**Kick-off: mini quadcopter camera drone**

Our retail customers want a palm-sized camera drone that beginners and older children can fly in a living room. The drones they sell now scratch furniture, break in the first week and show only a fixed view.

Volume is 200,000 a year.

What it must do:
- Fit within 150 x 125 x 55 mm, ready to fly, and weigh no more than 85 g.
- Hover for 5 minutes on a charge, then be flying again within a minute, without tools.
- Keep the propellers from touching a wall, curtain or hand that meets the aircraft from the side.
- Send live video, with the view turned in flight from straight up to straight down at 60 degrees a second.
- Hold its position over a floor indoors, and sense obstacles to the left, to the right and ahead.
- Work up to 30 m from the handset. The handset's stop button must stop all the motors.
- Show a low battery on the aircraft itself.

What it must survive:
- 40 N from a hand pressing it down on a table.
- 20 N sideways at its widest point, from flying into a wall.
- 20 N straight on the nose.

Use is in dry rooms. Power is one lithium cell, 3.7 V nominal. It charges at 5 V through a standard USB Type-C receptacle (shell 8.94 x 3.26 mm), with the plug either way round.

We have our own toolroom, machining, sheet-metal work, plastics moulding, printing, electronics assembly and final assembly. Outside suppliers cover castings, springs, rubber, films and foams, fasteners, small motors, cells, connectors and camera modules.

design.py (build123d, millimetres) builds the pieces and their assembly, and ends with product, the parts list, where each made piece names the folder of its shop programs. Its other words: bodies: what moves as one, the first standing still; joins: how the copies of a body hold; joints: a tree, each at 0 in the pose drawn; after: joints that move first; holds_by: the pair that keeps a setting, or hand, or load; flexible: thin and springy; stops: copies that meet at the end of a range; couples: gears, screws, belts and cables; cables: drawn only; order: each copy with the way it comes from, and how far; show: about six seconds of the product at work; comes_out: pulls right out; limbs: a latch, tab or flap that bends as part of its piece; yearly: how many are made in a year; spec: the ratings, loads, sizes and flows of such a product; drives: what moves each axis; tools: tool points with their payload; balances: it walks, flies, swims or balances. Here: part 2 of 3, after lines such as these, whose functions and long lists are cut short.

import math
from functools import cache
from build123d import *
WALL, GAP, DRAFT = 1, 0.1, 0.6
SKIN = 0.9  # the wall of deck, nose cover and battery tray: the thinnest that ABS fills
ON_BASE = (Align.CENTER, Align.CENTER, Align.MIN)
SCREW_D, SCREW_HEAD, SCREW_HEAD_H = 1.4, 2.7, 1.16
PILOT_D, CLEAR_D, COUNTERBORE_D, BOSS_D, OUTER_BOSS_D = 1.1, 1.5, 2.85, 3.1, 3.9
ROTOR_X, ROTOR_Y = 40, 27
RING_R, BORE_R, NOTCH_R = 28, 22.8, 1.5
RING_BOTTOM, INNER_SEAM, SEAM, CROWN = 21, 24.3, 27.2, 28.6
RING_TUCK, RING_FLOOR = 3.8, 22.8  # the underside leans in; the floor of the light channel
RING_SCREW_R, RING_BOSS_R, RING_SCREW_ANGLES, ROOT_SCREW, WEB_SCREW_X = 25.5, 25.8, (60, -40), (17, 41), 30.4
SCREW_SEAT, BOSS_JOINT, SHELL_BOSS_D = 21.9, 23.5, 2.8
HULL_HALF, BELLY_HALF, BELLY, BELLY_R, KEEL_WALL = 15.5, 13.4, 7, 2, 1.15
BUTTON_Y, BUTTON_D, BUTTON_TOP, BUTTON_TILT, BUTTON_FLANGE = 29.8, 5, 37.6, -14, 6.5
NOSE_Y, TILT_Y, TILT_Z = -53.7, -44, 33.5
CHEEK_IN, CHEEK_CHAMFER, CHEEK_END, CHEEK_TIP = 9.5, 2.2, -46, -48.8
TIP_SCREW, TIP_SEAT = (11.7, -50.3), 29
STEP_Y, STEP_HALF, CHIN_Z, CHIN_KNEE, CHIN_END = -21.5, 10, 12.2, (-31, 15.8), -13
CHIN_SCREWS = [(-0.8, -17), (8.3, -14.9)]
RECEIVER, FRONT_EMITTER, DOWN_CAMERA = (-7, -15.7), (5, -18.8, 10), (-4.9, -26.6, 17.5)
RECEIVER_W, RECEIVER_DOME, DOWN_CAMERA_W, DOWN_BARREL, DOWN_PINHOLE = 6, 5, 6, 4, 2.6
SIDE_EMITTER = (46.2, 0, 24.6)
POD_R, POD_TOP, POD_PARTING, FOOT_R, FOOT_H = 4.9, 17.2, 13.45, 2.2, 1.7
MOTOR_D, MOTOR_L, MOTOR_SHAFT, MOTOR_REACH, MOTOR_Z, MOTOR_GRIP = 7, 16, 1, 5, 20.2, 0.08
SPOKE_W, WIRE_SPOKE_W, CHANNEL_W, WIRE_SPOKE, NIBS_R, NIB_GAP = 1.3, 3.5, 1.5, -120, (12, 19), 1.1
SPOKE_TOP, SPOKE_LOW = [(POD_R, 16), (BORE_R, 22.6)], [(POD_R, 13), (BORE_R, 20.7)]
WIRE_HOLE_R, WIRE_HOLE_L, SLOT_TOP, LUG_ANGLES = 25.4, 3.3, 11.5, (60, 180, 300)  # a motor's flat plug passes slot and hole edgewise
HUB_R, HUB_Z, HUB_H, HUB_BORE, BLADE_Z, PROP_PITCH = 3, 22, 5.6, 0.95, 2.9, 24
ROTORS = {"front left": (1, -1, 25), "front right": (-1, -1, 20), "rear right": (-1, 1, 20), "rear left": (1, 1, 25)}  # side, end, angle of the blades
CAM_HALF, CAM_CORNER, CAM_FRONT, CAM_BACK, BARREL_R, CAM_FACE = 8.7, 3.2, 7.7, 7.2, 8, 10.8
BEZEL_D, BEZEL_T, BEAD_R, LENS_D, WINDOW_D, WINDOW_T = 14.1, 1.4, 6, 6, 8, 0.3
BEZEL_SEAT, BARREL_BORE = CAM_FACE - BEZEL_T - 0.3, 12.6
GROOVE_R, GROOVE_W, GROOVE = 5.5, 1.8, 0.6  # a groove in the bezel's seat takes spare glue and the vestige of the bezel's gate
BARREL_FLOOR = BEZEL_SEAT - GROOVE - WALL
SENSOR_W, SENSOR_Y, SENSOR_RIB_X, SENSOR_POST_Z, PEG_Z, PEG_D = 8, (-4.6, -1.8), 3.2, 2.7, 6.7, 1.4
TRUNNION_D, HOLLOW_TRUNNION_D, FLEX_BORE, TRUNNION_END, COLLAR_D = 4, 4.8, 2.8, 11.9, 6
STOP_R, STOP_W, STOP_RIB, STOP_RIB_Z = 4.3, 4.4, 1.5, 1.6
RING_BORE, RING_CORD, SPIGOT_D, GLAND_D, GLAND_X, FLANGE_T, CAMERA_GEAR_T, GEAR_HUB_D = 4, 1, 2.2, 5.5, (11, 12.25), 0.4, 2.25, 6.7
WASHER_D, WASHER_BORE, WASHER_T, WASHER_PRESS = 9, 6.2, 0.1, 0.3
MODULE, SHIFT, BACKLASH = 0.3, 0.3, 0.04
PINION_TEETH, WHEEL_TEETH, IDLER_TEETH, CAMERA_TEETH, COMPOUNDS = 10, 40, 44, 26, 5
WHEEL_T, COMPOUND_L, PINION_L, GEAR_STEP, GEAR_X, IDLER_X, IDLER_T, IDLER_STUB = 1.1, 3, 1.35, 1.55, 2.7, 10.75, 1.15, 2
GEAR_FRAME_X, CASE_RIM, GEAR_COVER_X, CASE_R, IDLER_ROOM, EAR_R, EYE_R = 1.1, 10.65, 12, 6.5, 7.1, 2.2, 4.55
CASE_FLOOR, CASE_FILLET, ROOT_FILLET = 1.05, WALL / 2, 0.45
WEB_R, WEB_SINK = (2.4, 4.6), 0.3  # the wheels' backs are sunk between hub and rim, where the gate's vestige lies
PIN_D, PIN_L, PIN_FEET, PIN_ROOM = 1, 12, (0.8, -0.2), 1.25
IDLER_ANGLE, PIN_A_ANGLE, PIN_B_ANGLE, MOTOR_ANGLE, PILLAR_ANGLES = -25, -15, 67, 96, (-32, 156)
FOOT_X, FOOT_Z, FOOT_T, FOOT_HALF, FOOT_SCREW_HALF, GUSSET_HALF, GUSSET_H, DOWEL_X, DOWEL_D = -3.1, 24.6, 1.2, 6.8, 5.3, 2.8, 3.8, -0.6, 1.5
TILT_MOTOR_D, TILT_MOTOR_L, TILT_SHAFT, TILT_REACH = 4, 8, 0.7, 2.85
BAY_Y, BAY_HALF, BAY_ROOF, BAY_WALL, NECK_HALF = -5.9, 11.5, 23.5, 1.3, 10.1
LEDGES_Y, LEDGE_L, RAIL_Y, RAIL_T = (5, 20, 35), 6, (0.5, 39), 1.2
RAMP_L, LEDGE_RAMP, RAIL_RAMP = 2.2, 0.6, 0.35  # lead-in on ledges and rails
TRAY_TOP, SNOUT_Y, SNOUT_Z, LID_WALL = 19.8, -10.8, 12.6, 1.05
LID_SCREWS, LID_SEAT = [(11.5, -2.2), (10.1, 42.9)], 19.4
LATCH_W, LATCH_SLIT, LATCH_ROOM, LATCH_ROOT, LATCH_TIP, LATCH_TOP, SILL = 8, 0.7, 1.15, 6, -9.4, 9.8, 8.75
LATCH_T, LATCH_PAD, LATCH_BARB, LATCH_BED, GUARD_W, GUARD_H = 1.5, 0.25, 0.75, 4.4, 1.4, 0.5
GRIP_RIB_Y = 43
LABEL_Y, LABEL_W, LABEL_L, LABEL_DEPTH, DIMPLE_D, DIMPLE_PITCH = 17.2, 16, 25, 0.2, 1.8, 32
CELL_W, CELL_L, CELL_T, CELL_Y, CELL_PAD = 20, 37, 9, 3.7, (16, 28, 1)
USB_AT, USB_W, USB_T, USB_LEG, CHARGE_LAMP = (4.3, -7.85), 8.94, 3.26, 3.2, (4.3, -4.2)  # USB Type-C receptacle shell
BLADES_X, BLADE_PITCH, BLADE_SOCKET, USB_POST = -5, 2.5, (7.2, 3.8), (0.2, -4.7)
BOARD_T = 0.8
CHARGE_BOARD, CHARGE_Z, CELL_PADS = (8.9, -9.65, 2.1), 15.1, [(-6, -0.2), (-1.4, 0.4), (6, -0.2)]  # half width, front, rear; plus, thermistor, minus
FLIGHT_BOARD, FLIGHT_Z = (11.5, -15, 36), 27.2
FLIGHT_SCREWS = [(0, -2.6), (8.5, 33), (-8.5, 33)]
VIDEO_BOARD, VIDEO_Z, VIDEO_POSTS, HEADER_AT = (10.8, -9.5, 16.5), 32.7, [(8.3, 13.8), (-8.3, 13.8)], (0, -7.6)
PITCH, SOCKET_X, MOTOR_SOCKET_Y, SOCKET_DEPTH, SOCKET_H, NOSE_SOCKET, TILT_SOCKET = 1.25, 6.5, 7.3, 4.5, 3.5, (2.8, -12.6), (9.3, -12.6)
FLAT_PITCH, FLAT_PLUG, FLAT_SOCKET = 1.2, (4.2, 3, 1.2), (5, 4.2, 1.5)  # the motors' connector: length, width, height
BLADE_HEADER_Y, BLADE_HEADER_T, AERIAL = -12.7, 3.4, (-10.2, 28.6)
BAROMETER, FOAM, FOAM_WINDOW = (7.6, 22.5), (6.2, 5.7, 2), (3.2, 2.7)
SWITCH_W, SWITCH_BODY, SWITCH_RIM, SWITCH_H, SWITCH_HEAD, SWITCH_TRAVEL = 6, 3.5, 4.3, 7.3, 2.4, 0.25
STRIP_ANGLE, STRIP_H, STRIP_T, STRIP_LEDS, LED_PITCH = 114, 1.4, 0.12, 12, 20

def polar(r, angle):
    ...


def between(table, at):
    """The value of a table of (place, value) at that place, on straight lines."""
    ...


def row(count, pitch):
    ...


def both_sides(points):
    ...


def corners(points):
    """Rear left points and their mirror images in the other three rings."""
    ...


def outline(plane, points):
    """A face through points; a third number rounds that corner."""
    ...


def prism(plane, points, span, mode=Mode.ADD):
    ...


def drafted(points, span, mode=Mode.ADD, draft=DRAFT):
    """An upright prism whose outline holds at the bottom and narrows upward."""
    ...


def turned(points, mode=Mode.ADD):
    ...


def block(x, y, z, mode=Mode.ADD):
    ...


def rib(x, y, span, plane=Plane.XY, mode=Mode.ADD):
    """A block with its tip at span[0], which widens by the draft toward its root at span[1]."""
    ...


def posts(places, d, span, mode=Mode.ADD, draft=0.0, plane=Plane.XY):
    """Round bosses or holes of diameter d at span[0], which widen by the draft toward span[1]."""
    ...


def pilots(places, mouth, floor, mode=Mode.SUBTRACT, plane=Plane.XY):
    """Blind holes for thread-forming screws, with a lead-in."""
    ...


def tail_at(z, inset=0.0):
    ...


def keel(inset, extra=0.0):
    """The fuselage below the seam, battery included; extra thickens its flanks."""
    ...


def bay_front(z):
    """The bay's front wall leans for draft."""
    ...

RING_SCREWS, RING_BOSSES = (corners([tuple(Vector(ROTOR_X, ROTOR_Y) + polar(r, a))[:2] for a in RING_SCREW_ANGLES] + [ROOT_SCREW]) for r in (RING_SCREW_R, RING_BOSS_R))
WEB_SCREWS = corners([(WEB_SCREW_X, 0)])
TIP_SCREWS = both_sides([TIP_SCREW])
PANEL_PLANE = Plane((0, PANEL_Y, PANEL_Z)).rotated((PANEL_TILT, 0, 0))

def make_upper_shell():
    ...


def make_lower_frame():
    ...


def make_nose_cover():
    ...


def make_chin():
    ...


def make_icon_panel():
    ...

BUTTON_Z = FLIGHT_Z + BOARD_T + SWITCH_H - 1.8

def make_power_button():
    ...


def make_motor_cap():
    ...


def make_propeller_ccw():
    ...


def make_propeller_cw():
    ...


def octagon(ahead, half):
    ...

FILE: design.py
def cup(way, depth, inset):
    """One half of the faceted housing; way is 1 for the front, -1 for the back."""
    rows = [(-inset, CAM_HALF), (5.8 - 0.4 * inset, CAM_HALF - 0.1), (depth - inset, CAM_HALF - 0.1 - (depth - 5.8 - 0.6 * inset) * 0.8)]
    return Solid.make_loft([octagon(way * ahead, half - 1.05 * inset).wire() for ahead, half in rows], ruled=True)


def hollow_trunnion(way):
    """Half of the right trunnion, through which the flex leaves"""
    with BuildPart() as half:
        posts([(0, 0)], HOLLOW_TRUNNION_D, (-TRUNNION_END, -CAM_HALF + 0.5), plane=Plane.YZ)
        posts([(0, 0)], COLLAR_D, (-CHEEK_IN + 0.02, -CAM_HALF + 0.5), plane=Plane.YZ)
        block((-20, 0), (0, way * 5), (-5, 5), Mode.SUBTRACT)
    return half.part


PEGS = [(0, PEG_Z), (0, -PEG_Z)]


def make_camera_front():
    with BuildPart() as front:
        add(cup(1, CAM_FRONT, 0))
        posts([(0, 0)], 2 * BARREL_R - 0.1, (CAM_FACE, 5), draft=DRAFT, plane=Plane.XZ)
        chamfer(front.faces().sort_by(Axis.Y)[0].edges(), 0.3)
        add(cup(1, CAM_FRONT, WALL), mode=Mode.SUBTRACT)
        posts([(0, 0)], BARREL_BORE, (BARREL_FLOOR, 5.5), Mode.SUBTRACT, DRAFT, Plane.XZ)
        posts([(0, 0)], BEZEL_D, (BEZEL_SEAT, CAM_FACE), Mode.SUBTRACT, plane=Plane.XZ)
        with BuildSketch(Plane.XZ.offset(BEZEL_SEAT)):
            Circle(GROOVE_R + GROOVE_W / 2)
            Circle(GROOVE_R - GROOVE_W / 2, mode=Mode.SUBTRACT)
        extrude(amount=-GROOVE, mode=Mode.SUBTRACT)
        # Pocket for the camera module with four ribs that keep it level, sockets for the back's pegs, trunnions, stop lug and the clutch ring's seat
        posts([(0, 0)], LENS_D + 2.3, (-SENSOR_Y[0], BEZEL_SEAT - 0.5), draft=DRAFT, plane=Plane.XZ)
        posts([(0, 0)], LENS_D + 0.1, (BEZEL_SEAT + 0.1, 0), Mode.SUBTRACT, DRAFT, Plane.XZ)
        with BuildPart():
            add(cup(1, CAM_FRONT, WALL / 2))
            posts([(0, 0)], BARREL_BORE + 2 * WALL, (0, BARREL_FLOOR + WALL / 2), plane=Plane.XZ)
            with BuildPart(mode=Mode.INTERSECT):
                posts(PEGS, PEG_D + 2 * WALL, (0, CAM_FACE), draft=DRAFT, plane=Plane.XZ)
                for x, z in corners([(SENSOR_RIB_X, SENSOR_W / 2 + 0.04)]):
                    rib((x - 0.6, x + 0.6), (z, math.copysign(CAM_HALF, z)), (-SENSOR_Y[1], CAM_FACE), Plane.XZ)
        posts(PEGS, PEG_D + 0.05, (0, 3), Mode.SUBTRACT, plane=Plane.XZ)
        add(hollow_trunnion(1))
        with BuildPart():
            posts([(0, 0)], 2 * STOP_R, (-TRUNNION_END, -IDLER_X), plane=Plane.YZ)
            block((-20, 0), (-5, 0), (-STOP_W / 2, STOP_W / 2), Mode.INTERSECT)
        posts([(0, 0)], FLEX_BORE, (-20, -6), Mode.SUBTRACT, plane=Plane.YZ)
        posts([(0, 0)], TRUNNION_D, (CAM_HALF - WALL, GLAND_X[1]), plane=Plane.YZ)
        posts([(0, 0)], COLLAR_D, (CAM_HALF, CHEEK_IN - 0.15), plane=Plane.YZ)
        posts([(0, 0)], GLAND_D - GAP, (GLAND_X[0] - FLANGE_T, GLAND_X[0]), plane=Plane.YZ)
        end = IDLER_X + CAMERA_GEAR_T
        posts([(0, 0)], SPIGOT_D, (GLAND_X[1], end - 0.2), plane=Plane.YZ)
        posts([(0, 0)], SPIGOT_D, (end - 0.2, end), draft=-30, plane=Plane.YZ)
    return front.part


def make_camera_back():
    with BuildPart() as back:
        add(cup(-1, CAM_BACK, 0))
        add(cup(-1, CAM_BACK, WALL), mode=Mode.SUBTRACT)
        # Pegs, the posts behind the camera module, half of the right trunnion and the notch for the left one
        with BuildPart():
            posts(PEGS, PEG_D + 2 * WALL, (0, -CAM_BACK), draft=DRAFT, plane=Plane.XZ)
            add(cup(-1, CAM_BACK, WALL / 2), mode=Mode.INTERSECT)
        posts(PEGS, PEG_D, (0, 2.5), plane=Plane.XZ)
        posts([(0, z) for z in row(2, 2 * SENSOR_POST_Z)], 1.8, (-SENSOR_Y[1], -CAM_BACK + 0.5), draft=DRAFT, plane=Plane.XZ)
        add(hollow_trunnion(-1))
        posts([(0, 0)], FLEX_BORE, (-20, -6), Mode.SUBTRACT, plane=Plane.YZ)
        posts([(0, 0)], TRUNNION_D + 0.1, (6, 20), Mode.SUBTRACT, plane=Plane.YZ)
    return back.part


def make_lens_bezel():
    r = (BEZEL_D - 0.05) / 2
    with BuildPart() as bezel:
        turned([(LENS_D / 2 - 0.3, WINDOW_T), (WINDOW_D / 2 + 0.1, WINDOW_T), (WINDOW_D / 2 + 0.1, 0), (r - 0.2, 0), (r, 0.3), (r, BEZEL_T),
                (BEAD_R + 0.45, BEZEL_T), (BEAD_R + 0.25, BEZEL_T + 0.3), (BEAD_R - 0.25, BEZEL_T + 0.3), (BEAD_R - 0.45, BEZEL_T),
                (LENS_D / 2 - 0.1, BEZEL_T), (LENS_D / 2 - 0.3, BEZEL_T - 0.2)])
    return bezel.part


def make_lens_window():
    with BuildPart() as window:
        Cylinder(WINDOW_D / 2, WINDOW_T, align=ON_BASE)
    return window.part


# ---------------------------------------------------------------- tilt gearbox
# Places are (y, z). A gear is built along z, with a tooth on +x.

STAGE = MODULE * (PINION_TEETH + WHEEL_TEETH) / 2
TILT_AXIS = Vector(TILT_Y, TILT_Z)
IDLER_AXIS = TILT_AXIS + polar(MODULE * (CAMERA_TEETH + IDLER_TEETH) / 2, IDLER_ANGLE)
PIN_A = IDLER_AXIS + polar(MODULE * (IDLER_TEETH + PINION_TEETH) / 2, PIN_A_ANGLE)
PIN_B, MOTOR_AXIS = PIN_A + polar(STAGE, PIN_B_ANGLE), PIN_A + polar(STAGE, MOTOR_ANGLE)
PINS = [tuple(PIN_A), tuple(PIN_B)]
PILLARS = [tuple(pin + polar(CASE_R + BOSS_D / 2 + 0.15, angle)) for pin, angle in zip((PIN_A, PIN_B), PILLAR_ANGLES)]
FOOT_SCREWS, DOWEL = [(FOOT_X, PIN_A.X + v) for v in row(2, 2 * FOOT_SCREW_HALF)], (DOWEL_X, PIN_A.X + FOOT_SCREW_HALF)
TILT_RATIO = (WHEEL_TEETH / PINION_TEETH) ** COMPOUNDS * CAMERA_TEETH / PINION_TEETH


def teeth(count, shift):
    """Involute teeth, 20 degrees."""
    pitch = MODULE * count / 2
    base, root, tip = pitch * math.cos(math.radians(20)), pitch - MODULE * (1.25 - shift), pitch + MODULE * (0.95 + shift)
    involute = lambda r: math.tan(a := math.acos(base / r)) - a
    half = lambda r: math.degrees((MODULE * (math.pi / 2 + 2 * shift * math.tan(math.radians(20))) - BACKLASH) / (2 * pitch) + involute(pitch) - involute(max(r, base)))
    start, step = max(base, root), 360 / count
    flank = [start, (start + tip) / 2, tip]
    with BuildLine() as tooth:
        for way in (1, -1):
            ThreePointArc(*[polar(r, way * half(r)) for r in flank])
            if root < start:
                Line(polar(root, way * half(start)), polar(start, way * half(start)))
        Line(polar(tip, -half(tip)), polar(tip, half(tip)))
        Line(polar(root, half(start)), polar(root, step - half(start)))
    return Face(Wire([edge.rotate(Axis.Z, k * step) for k in range(count) for edge in tooth.edges()]))


def make_motor_pinion():
    with BuildPart() as pinion:
        extrude(teeth(PINION_TEETH, SHIFT), PINION_L, dir=(0, 0, 1))
        posts([(0, 0)], TILT_SHAFT - 0.03, (0, PINION_L), Mode.SUBTRACT)
    return pinion.part


def web_sink():
    hub, rim = WEB_R
    with BuildPart() as sink:
        turned([(hub - WEB_SINK, 0), (hub, WEB_SINK), (rim, WEB_SINK), (rim + WEB_SINK, 0)])
    return sink.part


def make_compound_gear():
    with BuildPart() as gear:
        extrude(teeth(WHEEL_TEETH, -SHIFT), WHEEL_T, dir=(0, 0, 1))
        extrude(teeth(PINION_TEETH, SHIFT), COMPOUND_L, dir=(0, 0, 1))
        posts([(0, 0)], PIN_D + GAP, (0, COMPOUND_L), Mode.SUBTRACT)
        add(web_sink(), mode=Mode.SUBTRACT)
    return gear.part


def make_idler():
    with BuildPart() as gear:
        extrude(teeth(IDLER_TEETH, -SHIFT), IDLER_T, dir=(0, 0, 1))
        posts([(0, 0)], IDLER_STUB + 0.1, (0, IDLER_T), Mode.SUBTRACT)
        add(web_sink(), mode=Mode.SUBTRACT)
    return gear.part


def meshed(mate_angle, mate_teeth, count, toward):
    """The angle of a gear that lies at angle toward from its mate."""
    return toward + 180 + 180 / count + (toward - mate_angle) * mate_teeth / count


def make_camera_gear():
    """Its hub runs in the gear cover's eye; the clutch ring lies in its bore."""
    with BuildPart() as gear:
        extrude(teeth(CAMERA_TEETH, SHIFT), IDLER_T, dir=(0, 0, 1))
        turned([(0, IDLER_T), (GEAR_HUB_D / 2, IDLER_T), (GEAR_HUB_D / 2, CAMERA_GEAR_T - 0.3), (GEAR_HUB_D / 2 - 0.3, CAMERA_GEAR_T), (0, CAMERA_GEAR_T)])
        posts([(0, 0)], SPIGOT_D + GAP, (0, CAMERA_GEAR_T), Mode.SUBTRACT)
        posts([(0, 0)], GLAND_D, (0, GLAND_X[1] - IDLER_X), Mode.SUBTRACT)
        posts([(0, 0)], GLAND_D, (0.3, 0), Mode.SUBTRACT, 25)
    return gear.part


def lead_in_holes(places, d, span, mode=Mode.SUBTRACT, plane=Plane.YZ):
    """Holes with a lead-in at span[0]."""
    posts(places, d, span, mode, plane=plane)
    posts(places, d, (span[0] + math.copysign(0.3, span[1] - span[0]), span[0]), mode, 25, plane)


def foot_holes():
    """For the chin's dowel and the two screws."""
    with BuildPart() as holes:
        posts(FOOT_SCREWS, CLEAR_D + GAP, (FOOT_Z, FOOT_Z + FOOT_T + 0.1))
        lead_in_holes([DOWEL], DOWEL_D + 0.05, (FOOT_Z, FOOT_Z + FOOT_T + 0.1), Mode.ADD, Plane.XY)
    return holes.part


def case_room(inset=0.0):
    """The room of the compound gears and the motor's pinion."""
    floor, r = GEAR_FRAME_X + CASE_FLOOR * (1 - inset / WALL), CASE_R + inset
    with BuildPart() as well:
        turned([(0, floor), (r, floor, 0 if inset else CASE_FILLET), (r + (CASE_RIM - floor) * math.tan(math.radians(DRAFT)), CASE_RIM), (0, CASE_RIM)])
    with BuildPart() as room:
        add([well.part.moved(across(pin, 0)) for pin in PINS])
    return room.part


def make_gear_frame():
    """A cup round the gears, with the motor's tube, an ear that carries the idler and a gusseted foot."""
    back, face, toe, top = GEAR_FRAME_X, GEAR_FRAME_X + CASE_FLOOR, FOOT_X - BOSS_D / 2 - 0.2, FOOT_Z + FOOT_T
    with BuildPart() as frame:
        add(case_room(WALL))
        posts(PILLARS, BOSS_D, (back, CASE_RIM), draft=DRAFT, plane=Plane.YZ)
        fillet(frame.edges(Select.NEW).filter_by_position(Axis.X, face, CASE_RIM - WALL), CASE_FILLET)
        with BuildPart():
            under, over = FOOT_Z - CASE_FILLET - 0.05, top + CASE_FILLET + GAP
            side = [(toe, FOOT_Z), (back, FOOT_Z, CASE_FILLET), (back, under), (face, under), (face, over), (back, over), (back, top + 0.045, CASE_FILLET), (toe, top - 0.02)]
            prism(Plane.XZ, side, [v - PIN_A.X for v in row(2, 2 * FOOT_HALF)])
            prism(Plane.XY, [(x, PIN_A.X + way * (FOOT_HALF - lean)) for x, way, lean in ((toe, -1, 0.07), (face, -1, 0), (face, 1, 0), (toe, 1, 0.07))], (under, over), Mode.INTERSECT)
        for v in row(2, 2 * GUSSET_HALF):
            with BuildPart():
                rib([PIN_A.X + v + w for w in row(2, WALL)], (top - 0.5, top + GUSSET_H + 0.2), (toe, back), Plane.YZ)
                prism(Plane.XZ, [(toe, top - 0.02), (back, top + GUSSET_H), (back, top + GUSSET_H + 1), (toe, top + GUSSET_H + 1)], (0, 60), Mode.SUBTRACT)
            flanks = frame.edges(Select.NEW).filter_by_position(Axis.X, toe + GAP, face).filter_by_position(Axis.Z, top - GAP, top + GUSSET_H - GAP)
            fillet(flanks.filter_by(lambda edge: abs((edge @ 0.5).Y - PIN_A.X - v) < WALL), ROOT_FILLET)
        with BuildPart():
            posts([tuple(MOTOR_AXIS)], TILT_MOTOR_D + 2 * WALL + GAP, (back - 5, back), draft=DRAFT, plane=Plane.YZ)
            for pin, foot in zip(PINS, PIN_FEET):
                posts([pin], BOSS_D - 0.3, (foot - WALL, back), draft=DRAFT, plane=Plane.YZ)
        fillet(frame.edges().filter_by(GeomType.CIRCLE).filter_by_position(Axis.X, back - 0.01, back + 0.01).filter_by(lambda edge: 1 < edge.radius < 4 and (edge @ 0.5).Z > top + GUSSET_H and abs(edge.radius - BOSS_D / 2) > 0.05), ROOT_FILLET)
        posts([tuple(IDLER_AXIS)], 2 * EAR_R, (CASE_RIM - 1.2, CASE_RIM), plane=Plane.YZ)
        add(case_room(), mode=Mode.SUBTRACT)
        end = GEAR_COVER_X + WALL
        posts([tuple(IDLER_AXIS)], IDLER_STUB, (CASE_RIM, end - 0.3), plane=Plane.YZ)
        posts([tuple(IDLER_AXIS)], IDLER_STUB, (end - 0.3, end), draft=-35, plane=Plane.YZ)
        for pin, foot, seat in zip(PINS, PIN_FEET, (GEAR_X, GEAR_X + GEAR_STEP)):
            posts([pin], BOSS_D + 0.3, (face, seat - 0.05), plane=Plane.YZ)
            lead_in_holes([pin], PIN_D - 0.01, (seat - 0.05, foot))  # blind here and in the cover, so that the pins are captive
        posts(PINS[:1], 2 * (CASE_R - GAP), (GEAR_X - 0.05, GEAR_X + GEAR_STEP), Mode.SUBTRACT, plane=Plane.YZ)  # the first wheel passes the second pin's boss
        posts([tuple(MOTOR_AXIS)], TILT_MOTOR_D + 0.02, (back, back - 5), Mode.SUBTRACT, DRAFT, Plane.YZ)
        posts([tuple(MOTOR_AXIS)], 2.2, (0, face), Mode.SUBTRACT, plane=Plane.YZ)
        pilots(PILLARS, CASE_RIM, CASE_RIM - 4, plane=Plane.YZ)
        add(foot_holes(), mode=Mode.SUBTRACT)
    return frame.part


def idler_room():
    """The room of the idler, the last pinion and the camera gear, under the cover's bridge."""
    with BuildPart() as room:
        for axis, r in ((IDLER_AXIS, IDLER_ROOM), (PIN_A, 2.2), (TILT_AXIS, EYE_R + 1)):
            posts([tuple(axis)], 2 * r, (CASE_RIM, GEAR_COVER_X), plane=Plane.YZ)
    return room.part


def make_gear_cover():
    """Shuts the case. Its bridge takes the idler's stub and the camera gear's hub, so that one moulding sets their centres."""
    lid, outside = CASE_RIM + WALL, GEAR_COVER_X + WALL
    with BuildPart() as cover:
        posts(PINS, 2 * (CASE_R + WALL + GAP), (CASE_RIM, lid), plane=Plane.YZ)
        posts(PILLARS, BOSS_D + 0.3, (CASE_RIM, lid), plane=Plane.YZ)
        bridge = [TILT_AXIS + polar(EYE_R - 0.6, IDLER_ANGLE + 90), TILT_AXIS + polar(EYE_R - 0.6, IDLER_ANGLE - 90), PIN_A + polar(CASE_R, -125), PIN_A + polar(CASE_R - 1, -90),
                  PIN_A + polar(3.7, -10), PIN_A + polar(CASE_R, 85), IDLER_AXIS + polar(5, 90)]
        prism(Plane.YZ, [(p.X, p.Y, 0.8 * (k > 1)) for k, p in enumerate(bridge)], (CASE_RIM, outside))
        add(idler_room(), mode=Mode.SUBTRACT)
        posts([tuple(TILT_AXIS)], 2 * EYE_R, (GEAR_COVER_X, outside - 0.4), plane=Plane.YZ)
        posts([tuple(TILT_AXIS)], 2 * EYE_R, (outside - 0.4, outside), draft=-40, plane=Plane.YZ)
        lead_in_holes([tuple(TILT_AXIS)], GEAR_HUB_D + GAP, (GEAR_COVER_X, outside))
        lead_in_holes([tuple(IDLER_AXIS)], IDLER_STUB + 0.05, (GEAR_COVER_X, outside))
        for pin, foot, seat in zip(PINS, PIN_FEET, (GEAR_COVER_X, CASE_RIM - 0.2)):
            posts([pin], BOSS_D - 0.1, (seat, foot + PIN_L + 0.6), plane=Plane.YZ)
        # The idler's stub locates the cover. The front pin clocks it, in a close hole that holds the last pinion in mesh; the lightly loaded rear pin has room all round.
        lead_in_holes(PINS[:1], PIN_D + 0.05, (GEAR_COVER_X, PIN_FEET[0] + PIN_L + 0.05))
        lead_in_holes(PINS[1:], PIN_ROOM, (CASE_RIM - 0.2, PIN_FEET[1] + PIN_L + 0.05))
        posts(PILLARS, CLEAR_D + GAP, (CASE_RIM, lid), Mode.SUBTRACT, plane=Plane.YZ)
    return cover.part


# ---------------------------------------------------------------- battery cassette

LID_PLACES = both_sides(LID_SCREWS)
LID_TOP, RAIL_Z = RING_BOTTOM - GAP, RING_BOTTOM + WALL + GAP
CASSETTE_TOP = RAIL_Z + RAIL_T
LID_CEILING = CASSETTE_TOP - LID_WALL


@cache
def cassette(inset):
    """The battery's share of the belly, with the snout that enters the frame."""
    with BuildPart() as part:
        add(keel(inset))
        prism(Plane.YZ, [(BAY_Y + 0.35 + inset, 0), (BAY_Y + GAP + inset, 24), (60, 24), (60, 0)], (-20, 20), Mode.INTERSECT)
        with BuildPart():
            floor, front, half = SNOUT_Z + inset, SNOUT_Y + inset, NECK_HALF - inset
            prism(Plane.YZ, [(BAY_Y + 2, floor), (front + 0.1, floor + 0.08), (front, TRAY_TOP), (front, 24), (BAY_Y + 2, 24)], (-20, 20))
            prism(Plane.XZ, both_sides([(half - 0.1, SNOUT_Z), (half, TRAY_TOP), (half, 24)]), (0, 20), Mode.INTERSECT)
    return part.part


def latch_way():
    """The slits round the latch and its way through the front wall."""
    with BuildPart() as way:
        half = LATCH_W / 2 + LATCH_SLIT
        block((-half, half), (BAY_Y - 1, LATCH_ROOT), (BELLY - 1, LATCH_TOP + LATCH_ROOM))
    return way.part


def make_battery_tray():
    with BuildPart() as tray:
        add(cassette(0))
        add(cassette(SKIN), mode=Mode.SUBTRACT)
        block((-20, 20), (-20, 60), (TRAY_TOP, 30), Mode.SUBTRACT)
        add(latch_way(), mode=Mode.SUBTRACT)
        # The latch: a tongue with three finger grooves, and its barb behind the frame's sill
        catch = bay_front(SILL) - BAY_WALL - 0.15
        tongue = [(LATCH_ROOT + 0.5, BELLY), (LATCH_ROOT, BELLY - LATCH_PAD), (BAY_Y + 0.35, BELLY - LATCH_PAD), (BAY_Y + 0.35, SILL + 0.1), (catch, SILL + 0.1), (catch, SILL - LATCH_BARB), (catch - 0.4, SILL - LATCH_BARB),
                  (LATCH_TIP, SILL + 0.4), (LATCH_TIP, LATCH_TOP - 0.06), (BAY_Y + 1.5, LATCH_TOP), (BAY_Y + 4, BELLY + LATCH_T), (LATCH_ROOT + 0.5, BELLY + LATCH_T)]
        prism(Plane.YZ, tongue, (-LATCH_W / 2, LATCH_W / 2))
        bed = [(LATCH_ROOT, BELLY + 0.5), (LATCH_ROOT, BELLY + LATCH_T), (LATCH_ROOT + LATCH_BED - 1, BELLY + LATCH_T), (LATCH_ROOT + LATCH_BED, BELLY + SKIN), (LATCH_ROOT + LATCH_BED, BELLY + 0.5)]
        prism(Plane.YZ, bed, (-LATCH_W, LATCH_W))  # the floor is as thick as the tongue at its root
        with BuildSketch(Plane.XY.offset(BELLY)):
            with GridLocations(0, 3.5, 1, 3):
                RectangleRounded(LATCH_W - 2, 2.5, 0.7)
        extrude(amount=-1, mode=Mode.SUBTRACT)
        with BuildSketch(Plane.XY.offset(BELLY)):  # a rim round the latch keeps a flat surface from pressing it
            half, rear = LATCH_W / 2 + LATCH_SLIT + 0.05, LATCH_ROOT + 0.8
            add(outline(Plane.XY, both_sides([(half + GUARD_W, BAY_Y + 0.4), (half + GUARD_W, rear + GUARD_W, 1 + GUARD_W)])))
            add(outline(Plane.XY, both_sides([(half, BAY_Y), (half, rear, 1)])), mode=Mode.SUBTRACT)
        extrude(amount=-GUARD_H, taper=10)
        with BuildSketch(Plane.XY.offset(BELLY)):
            with Locations((0, GRIP_RIB_Y)):
                SlotOverall(14, 2)
        extrude(amount=-0.5, taper=30)
        # Screw columns tied to the walls, and ribs that carry the charge board
        with BuildPart():
            posts(LID_PLACES, BOSS_D, (LID_SEAT - RAIL_T, BELLY), draft=DRAFT)
            for x, y in LID_PLACES:
                rib((x, math.copysign(20, x)), (y - SKIN / 2, y + SKIN / 2), (LID_SEAT - RAIL_T, BELLY))
            for side in (1, -1):
                rear, x = CHARGE_BOARD[2] + GAP, (side * (CHARGE_BOARD[0] - 0.5), side * (CHARGE_BOARD[0] + 0.4))
                rib(x, (SNOUT_Y, rear + WALL), (CHARGE_Z, BELLY))
                block(x, (rear, rear + WALL), (CHARGE_Z, CHARGE_Z + 1.5))
            add(cassette(SKIN / 2), mode=Mode.INTERSECT)
        pilots(LID_PLACES, LID_SEAT - RAIL_T, LID_SEAT - 5.7)
    return tray.part


def rail_grooves():
    with BuildPart() as grooves:
        for side in (1, -1):
            nose = RAIL_Y[0] - 1
            groove = [(nose, LID_TOP), (RAIL_Y[1], LID_TOP), (RAIL_Y[1], RAIL_Z), (nose + 1 + RAMP_L, RAIL_Z), (nose, RAIL_Z + RAIL_RAMP)]
            prism(Plane.YZ, groove, sorted((side * NECK_HALF, side * (BAY_HALF + 1))))
    return grooves.part


def lid_room(inset=0.0):
    inner = NECK_HALF - LID_WALL + inset
    return both_sides([(inner, SNOUT_Y + LID_WALL - inset), (inner, 40 + inset), (7 + inset, 40.5 + inset), (7 + inset, 49 + inset)])


def make_battery_lid():
    span, rail, half = (TRAY_TOP, CASSETTE_TOP), BAY_HALF - 0.2, HULL_HALF - 0.25
    rear, corner = tail_at(TRAY_TOP)
    with BuildPart() as lid:
        prism(Plane.XZ, both_sides([(HULL_HALF, TRAY_TOP), (HULL_HALF, LID_TOP - 0.06), (NECK_HALF, LID_TOP)]), (-60, 20))
        drafted(both_sides([(NECK_HALF, -20), (NECK_HALF, RAIL_Y[0] - 1), (rail, RAIL_Y[0]), (rail, 60)]), span)
        drafted(both_sides([(NECK_HALF, SNOUT_Y), (NECK_HALF, BAY_Y + 0.15), (half, BAY_Y + 0.15), (half, corner - half), (corner - rear, rear)]), span, Mode.INTERSECT)
        add(rail_grooves(), mode=Mode.SUBTRACT)
        drafted(lid_room(), (TRAY_TOP, LID_CEILING), Mode.SUBTRACT)
        block(row(2, 2 * NECK_HALF - WALL), (SNOUT_Y + WALL / 2, LABEL_Y), (RAIL_Z, LID_CEILING))  # the top is thicker round the sockets' openings
        posts(LID_PLACES, 4.8, (LID_SEAT - RAIL_T, TRAY_TOP + 0.5), draft=1)
        posts(LID_PLACES, COUNTERBORE_D + 0.05, (LID_SEAT, CASSETTE_TOP + 1), Mode.SUBTRACT, DRAFT)
        posts(LID_PLACES, CLEAR_D, (10, CASSETTE_TOP), Mode.SUBTRACT)
        posts(both_sides([(CHARGE_BOARD[0] - 1.2, CHARGE_BOARD[2] - 1)]) + [USB_POST], 1.6, (CHARGE_Z + BOARD_T, LID_CEILING), draft=DRAFT)  # hold the board down when the plug is pulled
        with BuildSketch(Plane.XY.offset(TRAY_TOP)):
            with Locations(USB_AT):
                RectangleRounded(USB_W + 0.1, USB_T + 0.1, 1.3)
            with Locations(CHARGE_LAMP):
                Circle(0.55)
        extrude(amount=5, mode=Mode.SUBTRACT)
        with BuildSketch(Plane.XY.offset(CASSETTE_TOP)):  # the label's recess between two dimples
            with Locations((0, LABEL_Y)):
                RectangleRounded(LABEL_W, LABEL_L, 0.8)
                with GridLocations(0, DIMPLE_PITCH, 1, 2):
                    Circle(DIMPLE_D / 2)
        extrude(amount=-LABEL_DEPTH, mode=Mode.SUBTRACT)
        block(row(2, 2 * NECK_HALF - WALL), [LABEL_Y + v for v in row(2, LABEL_L + WALL)], (LID_CEILING - LABEL_DEPTH, LID_CEILING))  # keeps the wall under it
        w, t = BLADE_SOCKET
        rib([BLADES_X + u for u in row(2, w + 2 * GAP)], (SNOUT_Y - 1, BLADE_SOCKET_Y + t / 2 + GAP), (TRAY_TOP, CASSETTE_TOP), mode=Mode.SUBTRACT)
    return lid.part


def make_cell_pad():
    with BuildPart() as pad:
        Box(*CELL_PAD, align=ON_BASE)
    return pad.part


# ---------------------------------------------------------------- boards

FLIGHT_TOP, CHARGE_TOP = FLIGHT_Z + BOARD_T, CHARGE_Z + BOARD_T
SIDE_PINS, NOSE_PINS, HEADER_PINS, HEADER_PITCH = 6, 5, 4, 1.27
PIN_HOLE, BLADE_HOLE, BOARD_HOLE, POST_HOLE, BOARD_R = 0.55, 1.1, 1.6, 3.3, 1
BLADE_SOCKET_Y = SNOUT_Y + WALL + GAP + BLADE_SOCKET[1] / 2
MOTOR_SOCKETS = [(side * SOCKET_X, end * MOTOR_SOCKET_Y) for side, end, _ in ROTORS.values()]
SIDE_SOCKETS = both_sides([(SOCKET_X, 0)])


def bare_board(half, front, rear):
    prism(Plane.XY, both_sides([(half, front, BOARD_R), (half, rear, BOARD_R)]), (0, BOARD_T))

def make_flight_board():
    with BuildPart() as board:
        bare_board(*FLIGHT_BOARD)
        posts(FLIGHT_SCREWS, BOARD_HOLE, (0, BOARD_T), Mode.SUBTRACT)
        posts(VIDEO_POSTS, POST_HOLE, (0, BOARD_T), Mode.SUBTRACT)
        posts([(BLADES_X + x, BLADE_HEADER_Y) for x in row(3, BLADE_PITCH)], BLADE_HOLE, (0, BOARD_T), Mode.SUBTRACT)
        pins = [(x, y + v) for x, y in SIDE_SOCKETS for v in row(SIDE_PINS, PITCH)]
        pins += [(x + u, y) for (x, y), count, pitch in ((NOSE_SOCKET, NOSE_PINS, PITCH), (TILT_SOCKET, 2, PITCH), (HEADER_AT, HEADER_PINS, HEADER_PITCH)) for u in row(count, pitch)]
        posts(pins, PIN_HOLE, (0, BOARD_T), Mode.SUBTRACT)
    return board.part


def make_charge_board():
    with BuildPart() as board:
        bare_board(*CHARGE_BOARD)
        pins = [(BLADES_X + x, BLADE_SOCKET_Y) for x in row(3, BLADE_PITCH)] + [(USB_AT[0] + x, USB_AT[1]) for x in (-USB_LEG, USB_LEG)]
        posts(pins, BLADE_HOLE, (0, BOARD_T), Mode.SUBTRACT)
    return board.part


def make_barometer_foam():
    """Keeps light and the propellers' draught off the sensor."""
    with BuildPart() as foam:
        Box(*FOAM, align=ON_BASE)
    return foam.part


def make_barometer_collar():
    with BuildPart() as collar:
        with BuildSketch():
            Rectangle(*FOAM[:2])
            Rectangle(*FOAM_WINDOW, mode=Mode.SUBTRACT)
        extrude(amount=FOAM[2])
    return collar.part


# ---------------------------------------------------------------- bought parts

def screw(length):
    """Pan head with a cross recess; the shank points to -z."""
    r, head = SCREW_D / 2, SCREW_HEAD / 2
    with BuildPart() as part:
        turned([(0, -length), (0.15, -length), (r, 0.8 * SCREW_D - length), (r, 0), (head, 0), (head, SCREW_HEAD_H, 0.5), (0, SCREW_HEAD_H)])
        for plane in (Plane.XZ, Plane.YZ):
            prism(plane, both_sides([(0.25, 0.35), (0.75, SCREW_HEAD_H)]), (-0.16, 0.16), Mode.SUBTRACT)
    return part.part


def motor_can(d, length, shaft, nose):
    """A coreless motor: the front face on z = 0, the shaft toward +z."""
    with BuildPart() as can:
        hole = shaft / 2 + 0.03
        turned([(0, 0.4 - length), (d / 2 - 0.5, 0.4 - length), (d / 2 - 0.5, -length), (d / 2, -length), (d / 2, 0, 0.4), (nose / 2, 0), (nose / 2, 0.5), (hole, 0.5), (hole, 2 - length), (0, 2 - length)])
    return can.part


def steel_pin(d, z0, z1):
    with BuildPart() as pin:
        posts([(0, 0)], d, (z0, z1))
        chamfer(pin.edges().filter_by(GeomType.CIRCLE), 0.1)
    return pin.part


def make_clutch_ring():
    with BuildPart() as ring:
        Torus((RING_BORE + RING_CORD) / 2, RING_CORD / 2)
    return ring.part


def make_drag_washer():
    """Curved one way: its tips bear on the camera, its crest on the cheek."""
    r, rise = WASHER_D / 2 + 0.05, CHEEK_IN - CAM_HALF + WASHER_PRESS - WASHER_T
    with BuildPart() as washer:
        with BuildSketch(Plane.YZ):
            with BuildLine():
                for lift in (0, WASHER_T):
                    ThreePointArc((-r, lift), (0, rise + lift), (r, lift))
                for y in (-r, r):
                    Line((y, 0), (y, WASHER_T))
            make_face()
        extrude(amount=r, both=True)
        posts([(0, 0)], WASHER_D, (-1, 3), Mode.INTERSECT)
        posts([(0, 0)], WASHER_BORE, (-1, 3), Mode.SUBTRACT)
    return washer.part


def make_light_strip():
    """Lies against the ring's inner wall, about the rotor's axis"""
    r = BORE_R + WALL
    with BuildPart() as strip:
        revolve(outline(Plane.XZ.rotated((0, 0, -STRIP_ANGLE)), [(r, 0), (r + STRIP_T, 0), (r + STRIP_T, STRIP_H), (r, STRIP_H)]), Axis.Z, 2 * STRIP_ANGLE)
        with Locations(*[Location(polar(r + 0.33, a) + Vector(0, 0, STRIP_H / 2), (0, 0, a)) for a in row(STRIP_LEDS, LED_PITCH)]):
            Box(0.5, 1.6, 0.8)
    return strip.part


EMITTER_D, EMITTER_LEG, EMITTER_LEGS = 3, 4.5, (1.27, -1.27)


def make_emitter():
    """A 3 mm diode: the flange's front on z = 0, the dome toward +z."""
    with BuildPart() as diode:
        turned([(0, -1), (1.9, -1), (1.9, 0), (EMITTER_D / 2, 0), (EMITTER_D / 2, 4.2, 1.45), (0, 4.2)])
        posts([(x, 0) for x in EMITTER_LEGS], 0.5, (-EMITTER_LEG, -1))
    return diode.part


def make_receiver():
    """Its dome stands out of the belly and sees ahead and to both sides."""
    with BuildPart() as receiver:
        Box(RECEIVER_W, RECEIVER_W, CHIN_Z - BELLY - WALL, align=ON_BASE)
        turned([(0, -3), (RECEIVER_DOME / 2, -3, 2.2), (RECEIVER_DOME / 2, 0), (0, 0)])
    return receiver.part


def make_nose_camera():
    with BuildPart() as module:
        block((-SENSOR_W / 2, SENSOR_W / 2), SENSOR_Y, (-SENSOR_W / 2, SENSOR_W / 2))
        face = BEZEL_SEAT - GAP
        posts([(0, 0)], LENS_D, (-SENSOR_Y[0], face), plane=Plane.XZ)
        posts([(0, 0)], 1.6, (face - 0.6, face), Mode.SUBTRACT, 55, Plane.XZ)
    return module.part


def make_down_camera():
    with BuildPart() as module:
        Box(DOWN_CAMERA_W, DOWN_CAMERA_W, 2.2, align=ON_BASE)
        nose = DOWN_PINHOLE / 2 - GAP
        turned([(0, -2.5), (0.4, -2.5), (nose - 0.2, -2.9), (nose, -2.9), (nose, -1.4), (DOWN_BARREL / 2, -1.4), (DOWN_BARREL / 2, 0), (0, 0)])
    return module.part


def make_video_module():
    half, front, rear = VIDEO_BOARD
    with BuildPart() as module:
        bare_board(*VIDEO_BOARD)
        posts(VIDEO_POSTS, BOARD_HOLE, (0, BOARD_T), Mode.SUBTRACT)
        block((-6, 6), (-1, 11), (BOARD_T, BOARD_T + 1.6))  # shield over the Wi-Fi and image chip
        block((2, 7), (-7, -3), (BOARD_T, BOARD_T + 0.9))  # flash
        for z in (BOARD_T, -1):
            block((-half + 0.8, -3.2), (front, front + 3.5), (z, z + 1))  # flex sockets
        x, y = HEADER_AT
        block((x - 2.6, x + 2.6), (y - 1.1, y + 1.1), (-1, 0))
        posts([(x + u, y) for u in row(HEADER_PINS, HEADER_PITCH)], 0.4, (-3.8, -1))
    return module.part


def make_header_socket():
    pins, top = [(u, 0) for u in row(HEADER_PINS, HEADER_PITCH)], VIDEO_Z - 1 - FLIGHT_TOP
    with BuildPart() as socket:
        block((-2.75, 2.75), (-1.1, 1.1), (0, top))
        posts(pins, 0.4, (1, top), Mode.SUBTRACT)
        posts(pins, 0.4, (-1.5, 0))
    return socket.part


PLUG_L, PLUG_SEAT = 4.8, 1


def plug_shape(count, grip=0.0):
    """A keyed 1.25 mm plug along z, its nose on z = 0; its socket is narrower by the grip."""
    half = (count - 1) * PITCH / 2 + 1 - grip / 2
    with BuildPart() as plug:
        block((-half, half), (-1.2, 1.2), (0, PLUG_L))
        block((-0.4, 0.4), (1.2, 1.55), (0, PLUG_L))
        block((-half - 0.4, half + 0.4), (-1.2, 1.2), (PLUG_L - 0.8, PLUG_L))
    return plug.part


def plug_place(upright):
    """Where a plug sits in its socket, whose origin is the middle of its pins on the board."""
    return Location((0, 0, PLUG_SEAT)) if upright else Plane((PLUG_SEAT, 0, SOCKET_H / 2), (0, 1, 0), (1, 0, 0)).location


def lead_socket(count, upright=False):
    half, pins = (count - 1) * PITCH / 2 + 1.5, row(count, PITCH)
    with BuildPart() as socket:
        if upright:
            block((-half, half), (-SOCKET_H / 2, SOCKET_H / 2), (0, SOCKET_DEPTH))
        else:
            block((-0.6, SOCKET_DEPTH), (-half, half), (0, SOCKET_H))
        add(plug_shape(count, 0.03).moved(plug_place(upright)), mode=Mode.SUBTRACT)
        posts([(u, 0) if upright else (0, u) for u in pins], 0.4, (-1.5, 0))
    return socket.part


def flat_plug(grip=0.0):
    """A low plug whose leads leave along +x; its ears key it in the socket, into which it is pressed from above."""
    (length, width, height), floor = FLAT_PLUG, FLAT_SOCKET[2] - FLAT_PLUG[2]
    end, half = FLAT_SOCKET[0] - 1, (width - grip) / 2
    with BuildPart() as plug:
        prism(Plane.XY, [(end - length, 0.3 - half), (end - 2, 0.3 - half), (end - 2, -half), (end - 1, -half), (end - 1, 0.3 - half), (end, 0.3 - half),
                         (end, half - 0.3), (end - 2, half - 0.3), (end - 2, half), (end - 3, half), (end - 3, half - 0.3), (end - length, half - 0.3)], (floor, floor + height))
    return plug.part


def make_flat_socket():
    length, width, height = FLAT_SOCKET
    with BuildPart() as socket:
        block((-1, length - 1), row(2, width), (0, height))
        add(flat_plug(0.03), mode=Mode.SUBTRACT)
    return socket.part


BLADE_T_CONTACT, BLADE_SPAN = 0.5, (20.1, 22.4)


def make_blade_header():
    """Hangs under the flight board; three blades point at the battery."""
    with BuildPart() as header:
        block((-4.2, 4.2), row(2, BLADE_HEADER_T), (TRAY_TOP - 0.5 - FLIGHT_Z, 0))
        posts([(x, 0) for x in row(3, BLADE_PITCH)], 0.8, (0, 1.6))
        for x in row(3, BLADE_PITCH):
            block((x - BLADE_T_CONTACT / 2, x + BLADE_T_CONTACT / 2), (BLADE_HEADER_T / 2, 5.7), [z - FLIGHT_Z for z in BLADE_SPAN])
    return header.part


def make_blade_socket():
    (w, t), top = BLADE_SOCKET, CASSETTE_TOP - CHARGE_TOP
    with BuildPart() as socket:
        Box(w, t, top, align=ON_BASE)
        posts([(x, 0) for x in row(3, BLADE_PITCH)], 0.8, (-1.5, 0))
        for x in row(3, BLADE_PITCH):
            block((x - BLADE_T_CONTACT / 2 - 0.03, x + BLADE_T_CONTACT / 2 + 0.03), (-t, t / 2 - 0.6), (BLADE_SPAN[0] - 0.3 - CHARGE_TOP, top), Mode.SUBTRACT)
    return socket.part


def make_usb_socket():
    """USB Type-C receptacle, upright: opening 8.34 x 2.56, 6.2 deep."""
    top = CASSETTE_TOP - GAP - CHARGE_TOP
    with BuildPart() as socket:
        with BuildSketch():
            RectangleRounded(USB_W, USB_T, 1.3)
        extrude(amount=top)
        with BuildSketch(Plane.XY.offset(top)):
            RectangleRounded(8.34, 2.56, 1.1)
        extrude(amount=-6.2, mode=Mode.SUBTRACT)
        Box(6.69, 0.7, top - 1.5, align=ON_BASE)
        posts([(-USB_LEG, 0), (USB_LEG, 0)], 0.8, (-1.2, 0))
    return socket.part


def make_cell():
    with BuildPart() as cell:
        block((-CELL_W / 2, CELL_W / 2), (2, CELL_L), (0, CELL_T))
        fillet(cell.edges().filter_by(Axis.Y), 2)
        block((1 - CELL_W / 2, CELL_W / 2 - 1), (0, 2), (1.5, CELL_T - 1))  # taped tabs
    return cell.part


def make_switch_body():
    with BuildPart() as body:
        Box(SWITCH_W, SWITCH_W, SWITCH_BODY, align=ON_BASE)
        with GridLocations(SWITCH_W + 1.5, 4.5, 2, 2):
            Box(1.5, 0.7, 0.3, align=ON_BASE)
        posts([(0, 0)], 3.7, (SWITCH_BODY - 0.8 - SWITCH_TRAVEL, SWITCH_BODY), Mode.SUBTRACT)
    return body.part


def make_switch_stem():
    with BuildPart() as stem:
        posts([(0, 0)], 3.5, (SWITCH_BODY - 0.8, SWITCH_RIM))
        block((-SWITCH_HEAD / 2, SWITCH_HEAD / 2), (-SWITCH_HEAD / 2, SWITCH_HEAD / 2), (SWITCH_RIM, SWITCH_H))
    return stem.part


# ---------------------------------------------------------------- places

def rotor_place(side, end, z=0.0, angle=0.0):
    return Location((side * ROTOR_X, end * ROTOR_Y, z), (0, 0, angle))


def across(axis, x, angle=0.0):
    """On an axis of the tilt drive: local z along +x."""
    return Plane.YZ.location * Location((*tuple(axis)[:2], x), (0, 0, angle))


def on_board(place, side=1):
    return Location((*place, FLIGHT_TOP), (0, 0, 90 - 90 * side))


def from_below(place, z):
    return Location((*place, z), (180, 0, 0))


CAMERA = Location((0, TILT_Y, TILT_Z))
IDLER_TURN = meshed(0, CAMERA_TEETH, IDLER_TEETH, IDLER_ANGLE)


def gear_turn(k):
    """Compound gear k, counted from 0 at the motor; they run on the two pins in turn."""
    if k == COMPOUNDS - 1:
        return meshed(IDLER_TURN, IDLER_TEETH, PINION_TEETH, PIN_A_ANGLE)
    return meshed(gear_turn(k + 1), WHEEL_TEETH, PINION_TEETH, PIN_B_ANGLE + 180 * (1 - k % 2))


PINION_TURN = meshed(gear_turn(0), WHEEL_TEETH, PINION_TEETH, MOTOR_ANGLE)
CELL_Z = BELLY + SKIN + CELL_PAD[2]

if __name__ == "__main__":
    can, shaft, cap = motor_can(MOTOR_D, MOTOR_L, MOTOR_SHAFT, 2.5), steel_pin(MOTOR_SHAFT, 3 - MOTOR_L, MOTOR_REACH), make_motor_cap()
    propeller_cw, propeller_ccw, strip, emitter, compound = make_propeller_cw(), make_propeller_ccw(), make_light_strip(), make_emitter(), make_compound_gear()
    screw_4, screw_5, screw_8 = (screw(length) for length in (4, 5, 8))
    gear_pin, motor_socket, motor_plug, side_socket, side_plug = steel_pin(PIN_D, 0, PIN_L), make_flat_socket(), flat_plug(), lead_socket(SIDE_PINS), plug_shape(SIDE_PINS)
    bezel_seat = CAMERA * Plane.XZ.offset(BEZEL_SEAT).location
    assembly = Compound(children=[
        Location() * make_lower_frame(),  # Lower frame-1
        Location() * make_upper_shell(),  # Upper shell-1
        Location() * make_nose_cover(),  # Nose cover-1
        Location() * make_chin(),  # Chin-1
        PANEL_PLANE.location * make_icon_panel(),  # Icon panel-1
        Location((0, BUTTON_Y, BUTTON_Z)) * make_power_button(),  # Power button-1
        *[rotor_place(side, end, MOTOR_Z) * can for side, end, _ in ROTORS.values()],  # Rotor motor
        *[rotor_place(side, end, MOTOR_Z) * shaft for side, end, _ in ROTORS.values()],  # Rotor shaft
        *[rotor_place(side, end, 0, 90 - 90 * side) * cap for side, end, _ in ROTORS.values()],  # Motor cap
        *[rotor_place(side, end, HUB_Z, angle) * propeller_cw for side, end, angle in ROTORS.values() if side * end < 0],  # Propeller clockwise
        *[rotor_place(side, end, HUB_Z, angle) * propeller_ccw for side, end, angle in ROTORS.values() if side * end > 0],  # Propeller anticlockwise
        *[rotor_place(side, end, RING_FLOOR, 90 - 90 * side) * strip for side, end, _ in ROTORS.values()],  # Light strip
        *[Plane((side * SIDE_EMITTER[0], *SIDE_EMITTER[1:]), (0, 1, 0), (side, 0, 0)).location * emitter for side in (1, -1)],  # Infrared emitter
        Plane(FRONT_EMITTER, (1, 0, 0), (0, -1, 0)).location * emitter,  # Infrared emitter-3
        Location((*RECEIVER, BELLY + WALL)) * make_receiver(),  # Infrared receiver-1
        Location(DOWN_CAMERA) * make_down_camera(),  # Downward camera-1
        CAMERA * make_camera_front(),  # Camera front-1
        CAMERA * make_camera_back(),  # Camera back-1
        CAMERA * make_nose_camera(),  # Nose camera-1
        bezel_seat * make_lens_window(),  # Lens window-1
        bezel_seat * make_lens_bezel(),  # Lens bezel-1
        across(TILT_AXIS, IDLER_X) * make_camera_gear(),  # Camera gear-1
        across(TILT_AXIS, sum(GLAND_X) / 2) * make_clutch_ring(),  # Clutch ring-1
        across(TILT_AXIS, CAM_HALF - 0.02) * make_drag_washer(),  # Drag washer-1
        Location() * make_gear_frame(),  # Gear frame-1
        Location() * make_gear_cover(),  # Gear cover-1
        across(IDLER_AXIS, IDLER_X, IDLER_TURN) * make_idler(),  # Idler gear-1
        *[across(PINS[k % 2], GEAR_X + k * GEAR_STEP, gear_turn(k)) * compound for k in range(COMPOUNDS)],  # Compound gear
        across(MOTOR_AXIS, GEAR_X - 0.05, PINION_TURN) * make_motor_pinion(),  # Motor pinion-1
        across(MOTOR_AXIS, GEAR_FRAME_X) * motor_can(TILT_MOTOR_D, TILT_MOTOR_L, TILT_SHAFT, 1.8),  # Tilt motor-1
        across(MOTOR_AXIS, GEAR_FRAME_X) * steel_pin(TILT_SHAFT, 3 - TILT_MOTOR_L, TILT_REACH),  # Tilt motor shaft-1
        *[across(axis, foot) * gear_pin for axis, foot in zip(PINS, PIN_FEET)],  # Gear pin
        Location((0, 0, FLIGHT_Z)) * make_flight_board(),  # Flight board-1
        on_board(BAROMETER) * make_barometer_collar(),  # Barometer collar-1
        Location((*BAROMETER, FLIGHT_TOP + FOAM[2])) * make_barometer_foam(),  # Barometer foam-1
        on_board((0, BUTTON_Y)) * make_switch_body(),  # Power switch-1
        on_board((0, BUTTON_Y)) * make_switch_stem(),  # Power switch stem-1
        *[on_board(place, math.copysign(1, place[0])) * motor_socket for place in MOTOR_SOCKETS],  # Motor socket
        *[on_board(place, math.copysign(1, place[0])) * motor_plug for place in MOTOR_SOCKETS],  # Motor plug
        *[on_board(place, math.copysign(1, place[0])) * side_socket for place in SIDE_SOCKETS],  # Lamp socket
        *[on_board(place, math.copysign(1, place[0])) * plug_place(False) * side_plug for place in SIDE_SOCKETS],  # Lamp plug
        on_board(NOSE_SOCKET) * lead_socket(NOSE_PINS, True),  # Nose socket-1
        on_board(NOSE_SOCKET) * plug_place(True) * plug_shape(NOSE_PINS),  # Nose plug-1
        on_board(TILT_SOCKET) * lead_socket(2, True),  # Tilt socket-1
        on_board(TILT_SOCKET) * plug_place(True) * plug_shape(2),  # Tilt plug-1
        on_board(HEADER_AT) * make_header_socket(),  # Video socket-1
        Location((BLADES_X, BLADE_HEADER_Y, FLIGHT_Z)) * make_blade_header(),  # Blade header-1
        Location((0, 0, VIDEO_Z)) * make_video_module(),  # Video module-1
        Location() * make_battery_tray(),  # Battery tray-1
        Location() * make_battery_lid(),  # Battery lid-1
        Location((0, CELL_Y + CELL_L - CELL_PAD[1] / 2 - 2, BELLY + SKIN)) * make_cell_pad(),  # Cell pad-1
        Location((0, CELL_Y, CELL_Z)) * make_cell(),  # Cell-1
        Location((0, 0, CHARGE_Z)) * make_charge_board(),  # Charge board-1
        Location((*USB_AT, CHARGE_TOP)) * make_usb_socket(),  # USB socket-1
        Location((BLADES_X, BLADE_SOCKET_Y, CHARGE_TOP)) * make_blade_socket(),  # Blade socket-1
        *[from_below(place, SCREW_SEAT) * screw_5 for place in RING_SCREWS + WEB_SCREWS],  # Frame screw
        *[from_below(place, TIP_SEAT) * screw_8 for place in TIP_SCREWS],  # Cheek screw
        *[Location((*place, CHIN_Z + WALL)) * screw_4 for place in CHIN_SCREWS],  # Chin screw
        *[across(place, CASE_RIM + WALL) * screw_4 for place in PILLARS],  # Gear cover screw
        *[Location((*place, FOOT_Z + FOOT_T)) * screw_4 for place in FOOT_SCREWS],  # Gearbox screw
        *[on_board(place) * screw_4 for place in FLIGHT_SCREWS],  # Board screw
        *[Location((*place, VIDEO_Z + BOARD_T)) * screw_4 for place in VIDEO_POSTS],  # Video screw
        *[Location((*place, LID_SEAT)) * screw_5 for place in LID_PLACES],  # Battery screw
    ])


# ---------------------------------------------------------------- leads

MOTOR_WIRE, SIGNAL_WIRE, FLEX_T, FLEX_BUNDLE, CELL_WIRE = 0.6, 0.4, 0.25, 0.8, 1.2
SOCKET_WIRE_X, SOCKET_WIRE_Z, NOSE_WIRE_Z = SOCKET_X + PLUG_SEAT + PLUG_L, FLIGHT_TOP + SOCKET_H / 2, FLIGHT_TOP + PLUG_SEAT + PLUG_L
DROP_Y = FLIGHT_BOARD[1] - 0.55  # the nose leads drop between the flight board and the gear case


def run(d, points, body="airframe"):
    """Straight runs through points, joined by bends of 3.6 diameters."""
    points = [Vector(p) for p in points]
    ways = [(b - a).normalized() for a, b in zip(points, points[1:])]
    marks = [(points[0], ways[0])]
    for corner, a, b in zip(points[1:], ways, ways[1:]):
        reach = max(3.6 * d * math.tan(math.radians(a.get_angle(b)) / 2), 0.4)
        marks += [(corner - a * reach, a), (corner + b * reach, b)]
    marks.append((points[-1], ways[-1]))
    marks = [marks[0], *[mark for before, mark in zip(marks, marks[1:]) if (mark[0] - before[0]).length > 0.25]]
    return [[body, [round(v, 2) for v in p], [round(v, 3) for v in way]] for p, way in marks]


def lead(d, colour, points, body="airframe"):
    return {"d": d, "finish": f"{colour} plastic", "through": run(d, points, body)}


def mirrored(points, side, end):
    return [(side * x, end * y, z) for x, y, z in points]


def motor_lead(pole):
    """From the can's bottom up the pod's slot, along the wide spoke and through the web."""
    at = lambda r, z: tuple(Vector(ROTOR_X, ROTOR_Y, z) + polar(r, WIRE_SPOKE) + polar(pole * MOTOR_WIRE / 2, WIRE_SPOKE - 90))
    under = lambda r: at(r, between(SPOKE_TOP, r) - 1.8)
    y, z = MOTOR_SOCKET_Y + pole * FLAT_PITCH / 2, FLIGHT_TOP + FLAT_SOCKET[2] - FLAT_PLUG[2] / 2
    return [at(0, MOTOR_Z - MOTOR_L + 0.4), at(0, FOOT_H + 0.65), at(4.35, FOOT_H + 0.65), under(4.35), under(WIRE_HOLE_R), at(WIRE_HOLE_R, 24.6),
            (21, y - 1, 26.4), (14.5, y, z), (SOCKET_X + FLAT_SOCKET[0] - 1, y, z)]


def strip_lead(pole):
    x, y, z = Vector(ROTOR_X, ROTOR_Y, RING_FLOOR + STRIP_H / 2 + 0.3 * pole) + polar(BORE_R + WALL + STRIP_T, 1 - STRIP_ANGLE)
    pin = (2 + pole / 2) * PITCH
    return [(x, y, z), (x - 4, pin, z + 0.3), (22, pin, 26), (15.5, pin, SOCKET_WIRE_Z), (SOCKET_WIRE_X, pin, SOCKET_WIRE_Z)]


def side_emitter_lead():
    x, z = SIDE_EMITTER[0] - EMITTER_LEG, SIDE_EMITTER[2]
    return [(x, EMITTER_LEGS[0], z), (x - 4, EMITTER_LEGS[0], z), (WEB_SCREW_X + 2, 2.3, 26.2), (WEB_SCREW_X - 2, 2.3, 26.2), (22, PITCH / 2, 26.6),
            (15.5, PITCH / 2, SOCKET_WIRE_Z), (SOCKET_WIRE_X, PITCH / 2, SOCKET_WIRE_Z)]


def nose_lead(pin, *onward):
    """From a pin of the nose plug over the board's front edge, down and on to the back of the chin."""
    x, y = NOSE_SOCKET[0] + row(NOSE_PINS, PITCH)[pin], NOSE_SOCKET[1]
    return [(x, y, NOSE_WIRE_Z), (x, y, NOSE_WIRE_Z + 1.5), (x, DROP_Y, NOSE_WIRE_Z + 1.5), (x, DROP_Y, 19), *onward]


def tilt_lead(pole):
    """From the motor's back over the top, behind the gear case, to the tilt plug."""
    back, (y, z, _) = GEAR_FRAME_X - TILT_MOTOR_L + 0.4, MOTOR_AXIS
    x, y, high = TILT_SOCKET[0] + pole * PITCH / 2, y + pole / 2, NOSE_WIRE_Z + 3.8 + 0.3 * pole
    return [(back, y, z), (back - 2.2, y, z), (back - 2.2, y, high), (back, TILT_SOCKET[1] - 1, high), (x, TILT_SOCKET[1], high), (x, TILT_SOCKET[1], NOSE_WIRE_Z)]


def nose_leads():
    (x, y), z, turn = RECEIVER, BELLY + 3.3, SNOUT_Y - 0.45
    receiver = [nose_lead(k, (k * PITCH, turn - 0.6, 16.5 - 0.6 * k), (x + u, turn, 15.2 - 0.6 * k), (x + u, turn, z), (x + u, y + RECEIVER_W / 2, z)) for k, u in enumerate(row(3, 1.3))]
    x, y, z = FRONT_EMITTER
    turn = y + EMITTER_LEG + 2.1
    emitter = [nose_lead(3 + k, (x + u, turn, 15), (x + u, turn, z), (x + u, y + EMITTER_LEG, z)) for k, u in enumerate(sorted(EMITTER_LEGS))]
    ways = [*receiver, *emitter, tilt_lead(-1), tilt_lead(1)]
    return [lead(SIGNAL_WIRE, colour, way) for colour, way in zip(("red", "yellow", "black", "red", "black", "red", "blue"), ways)]
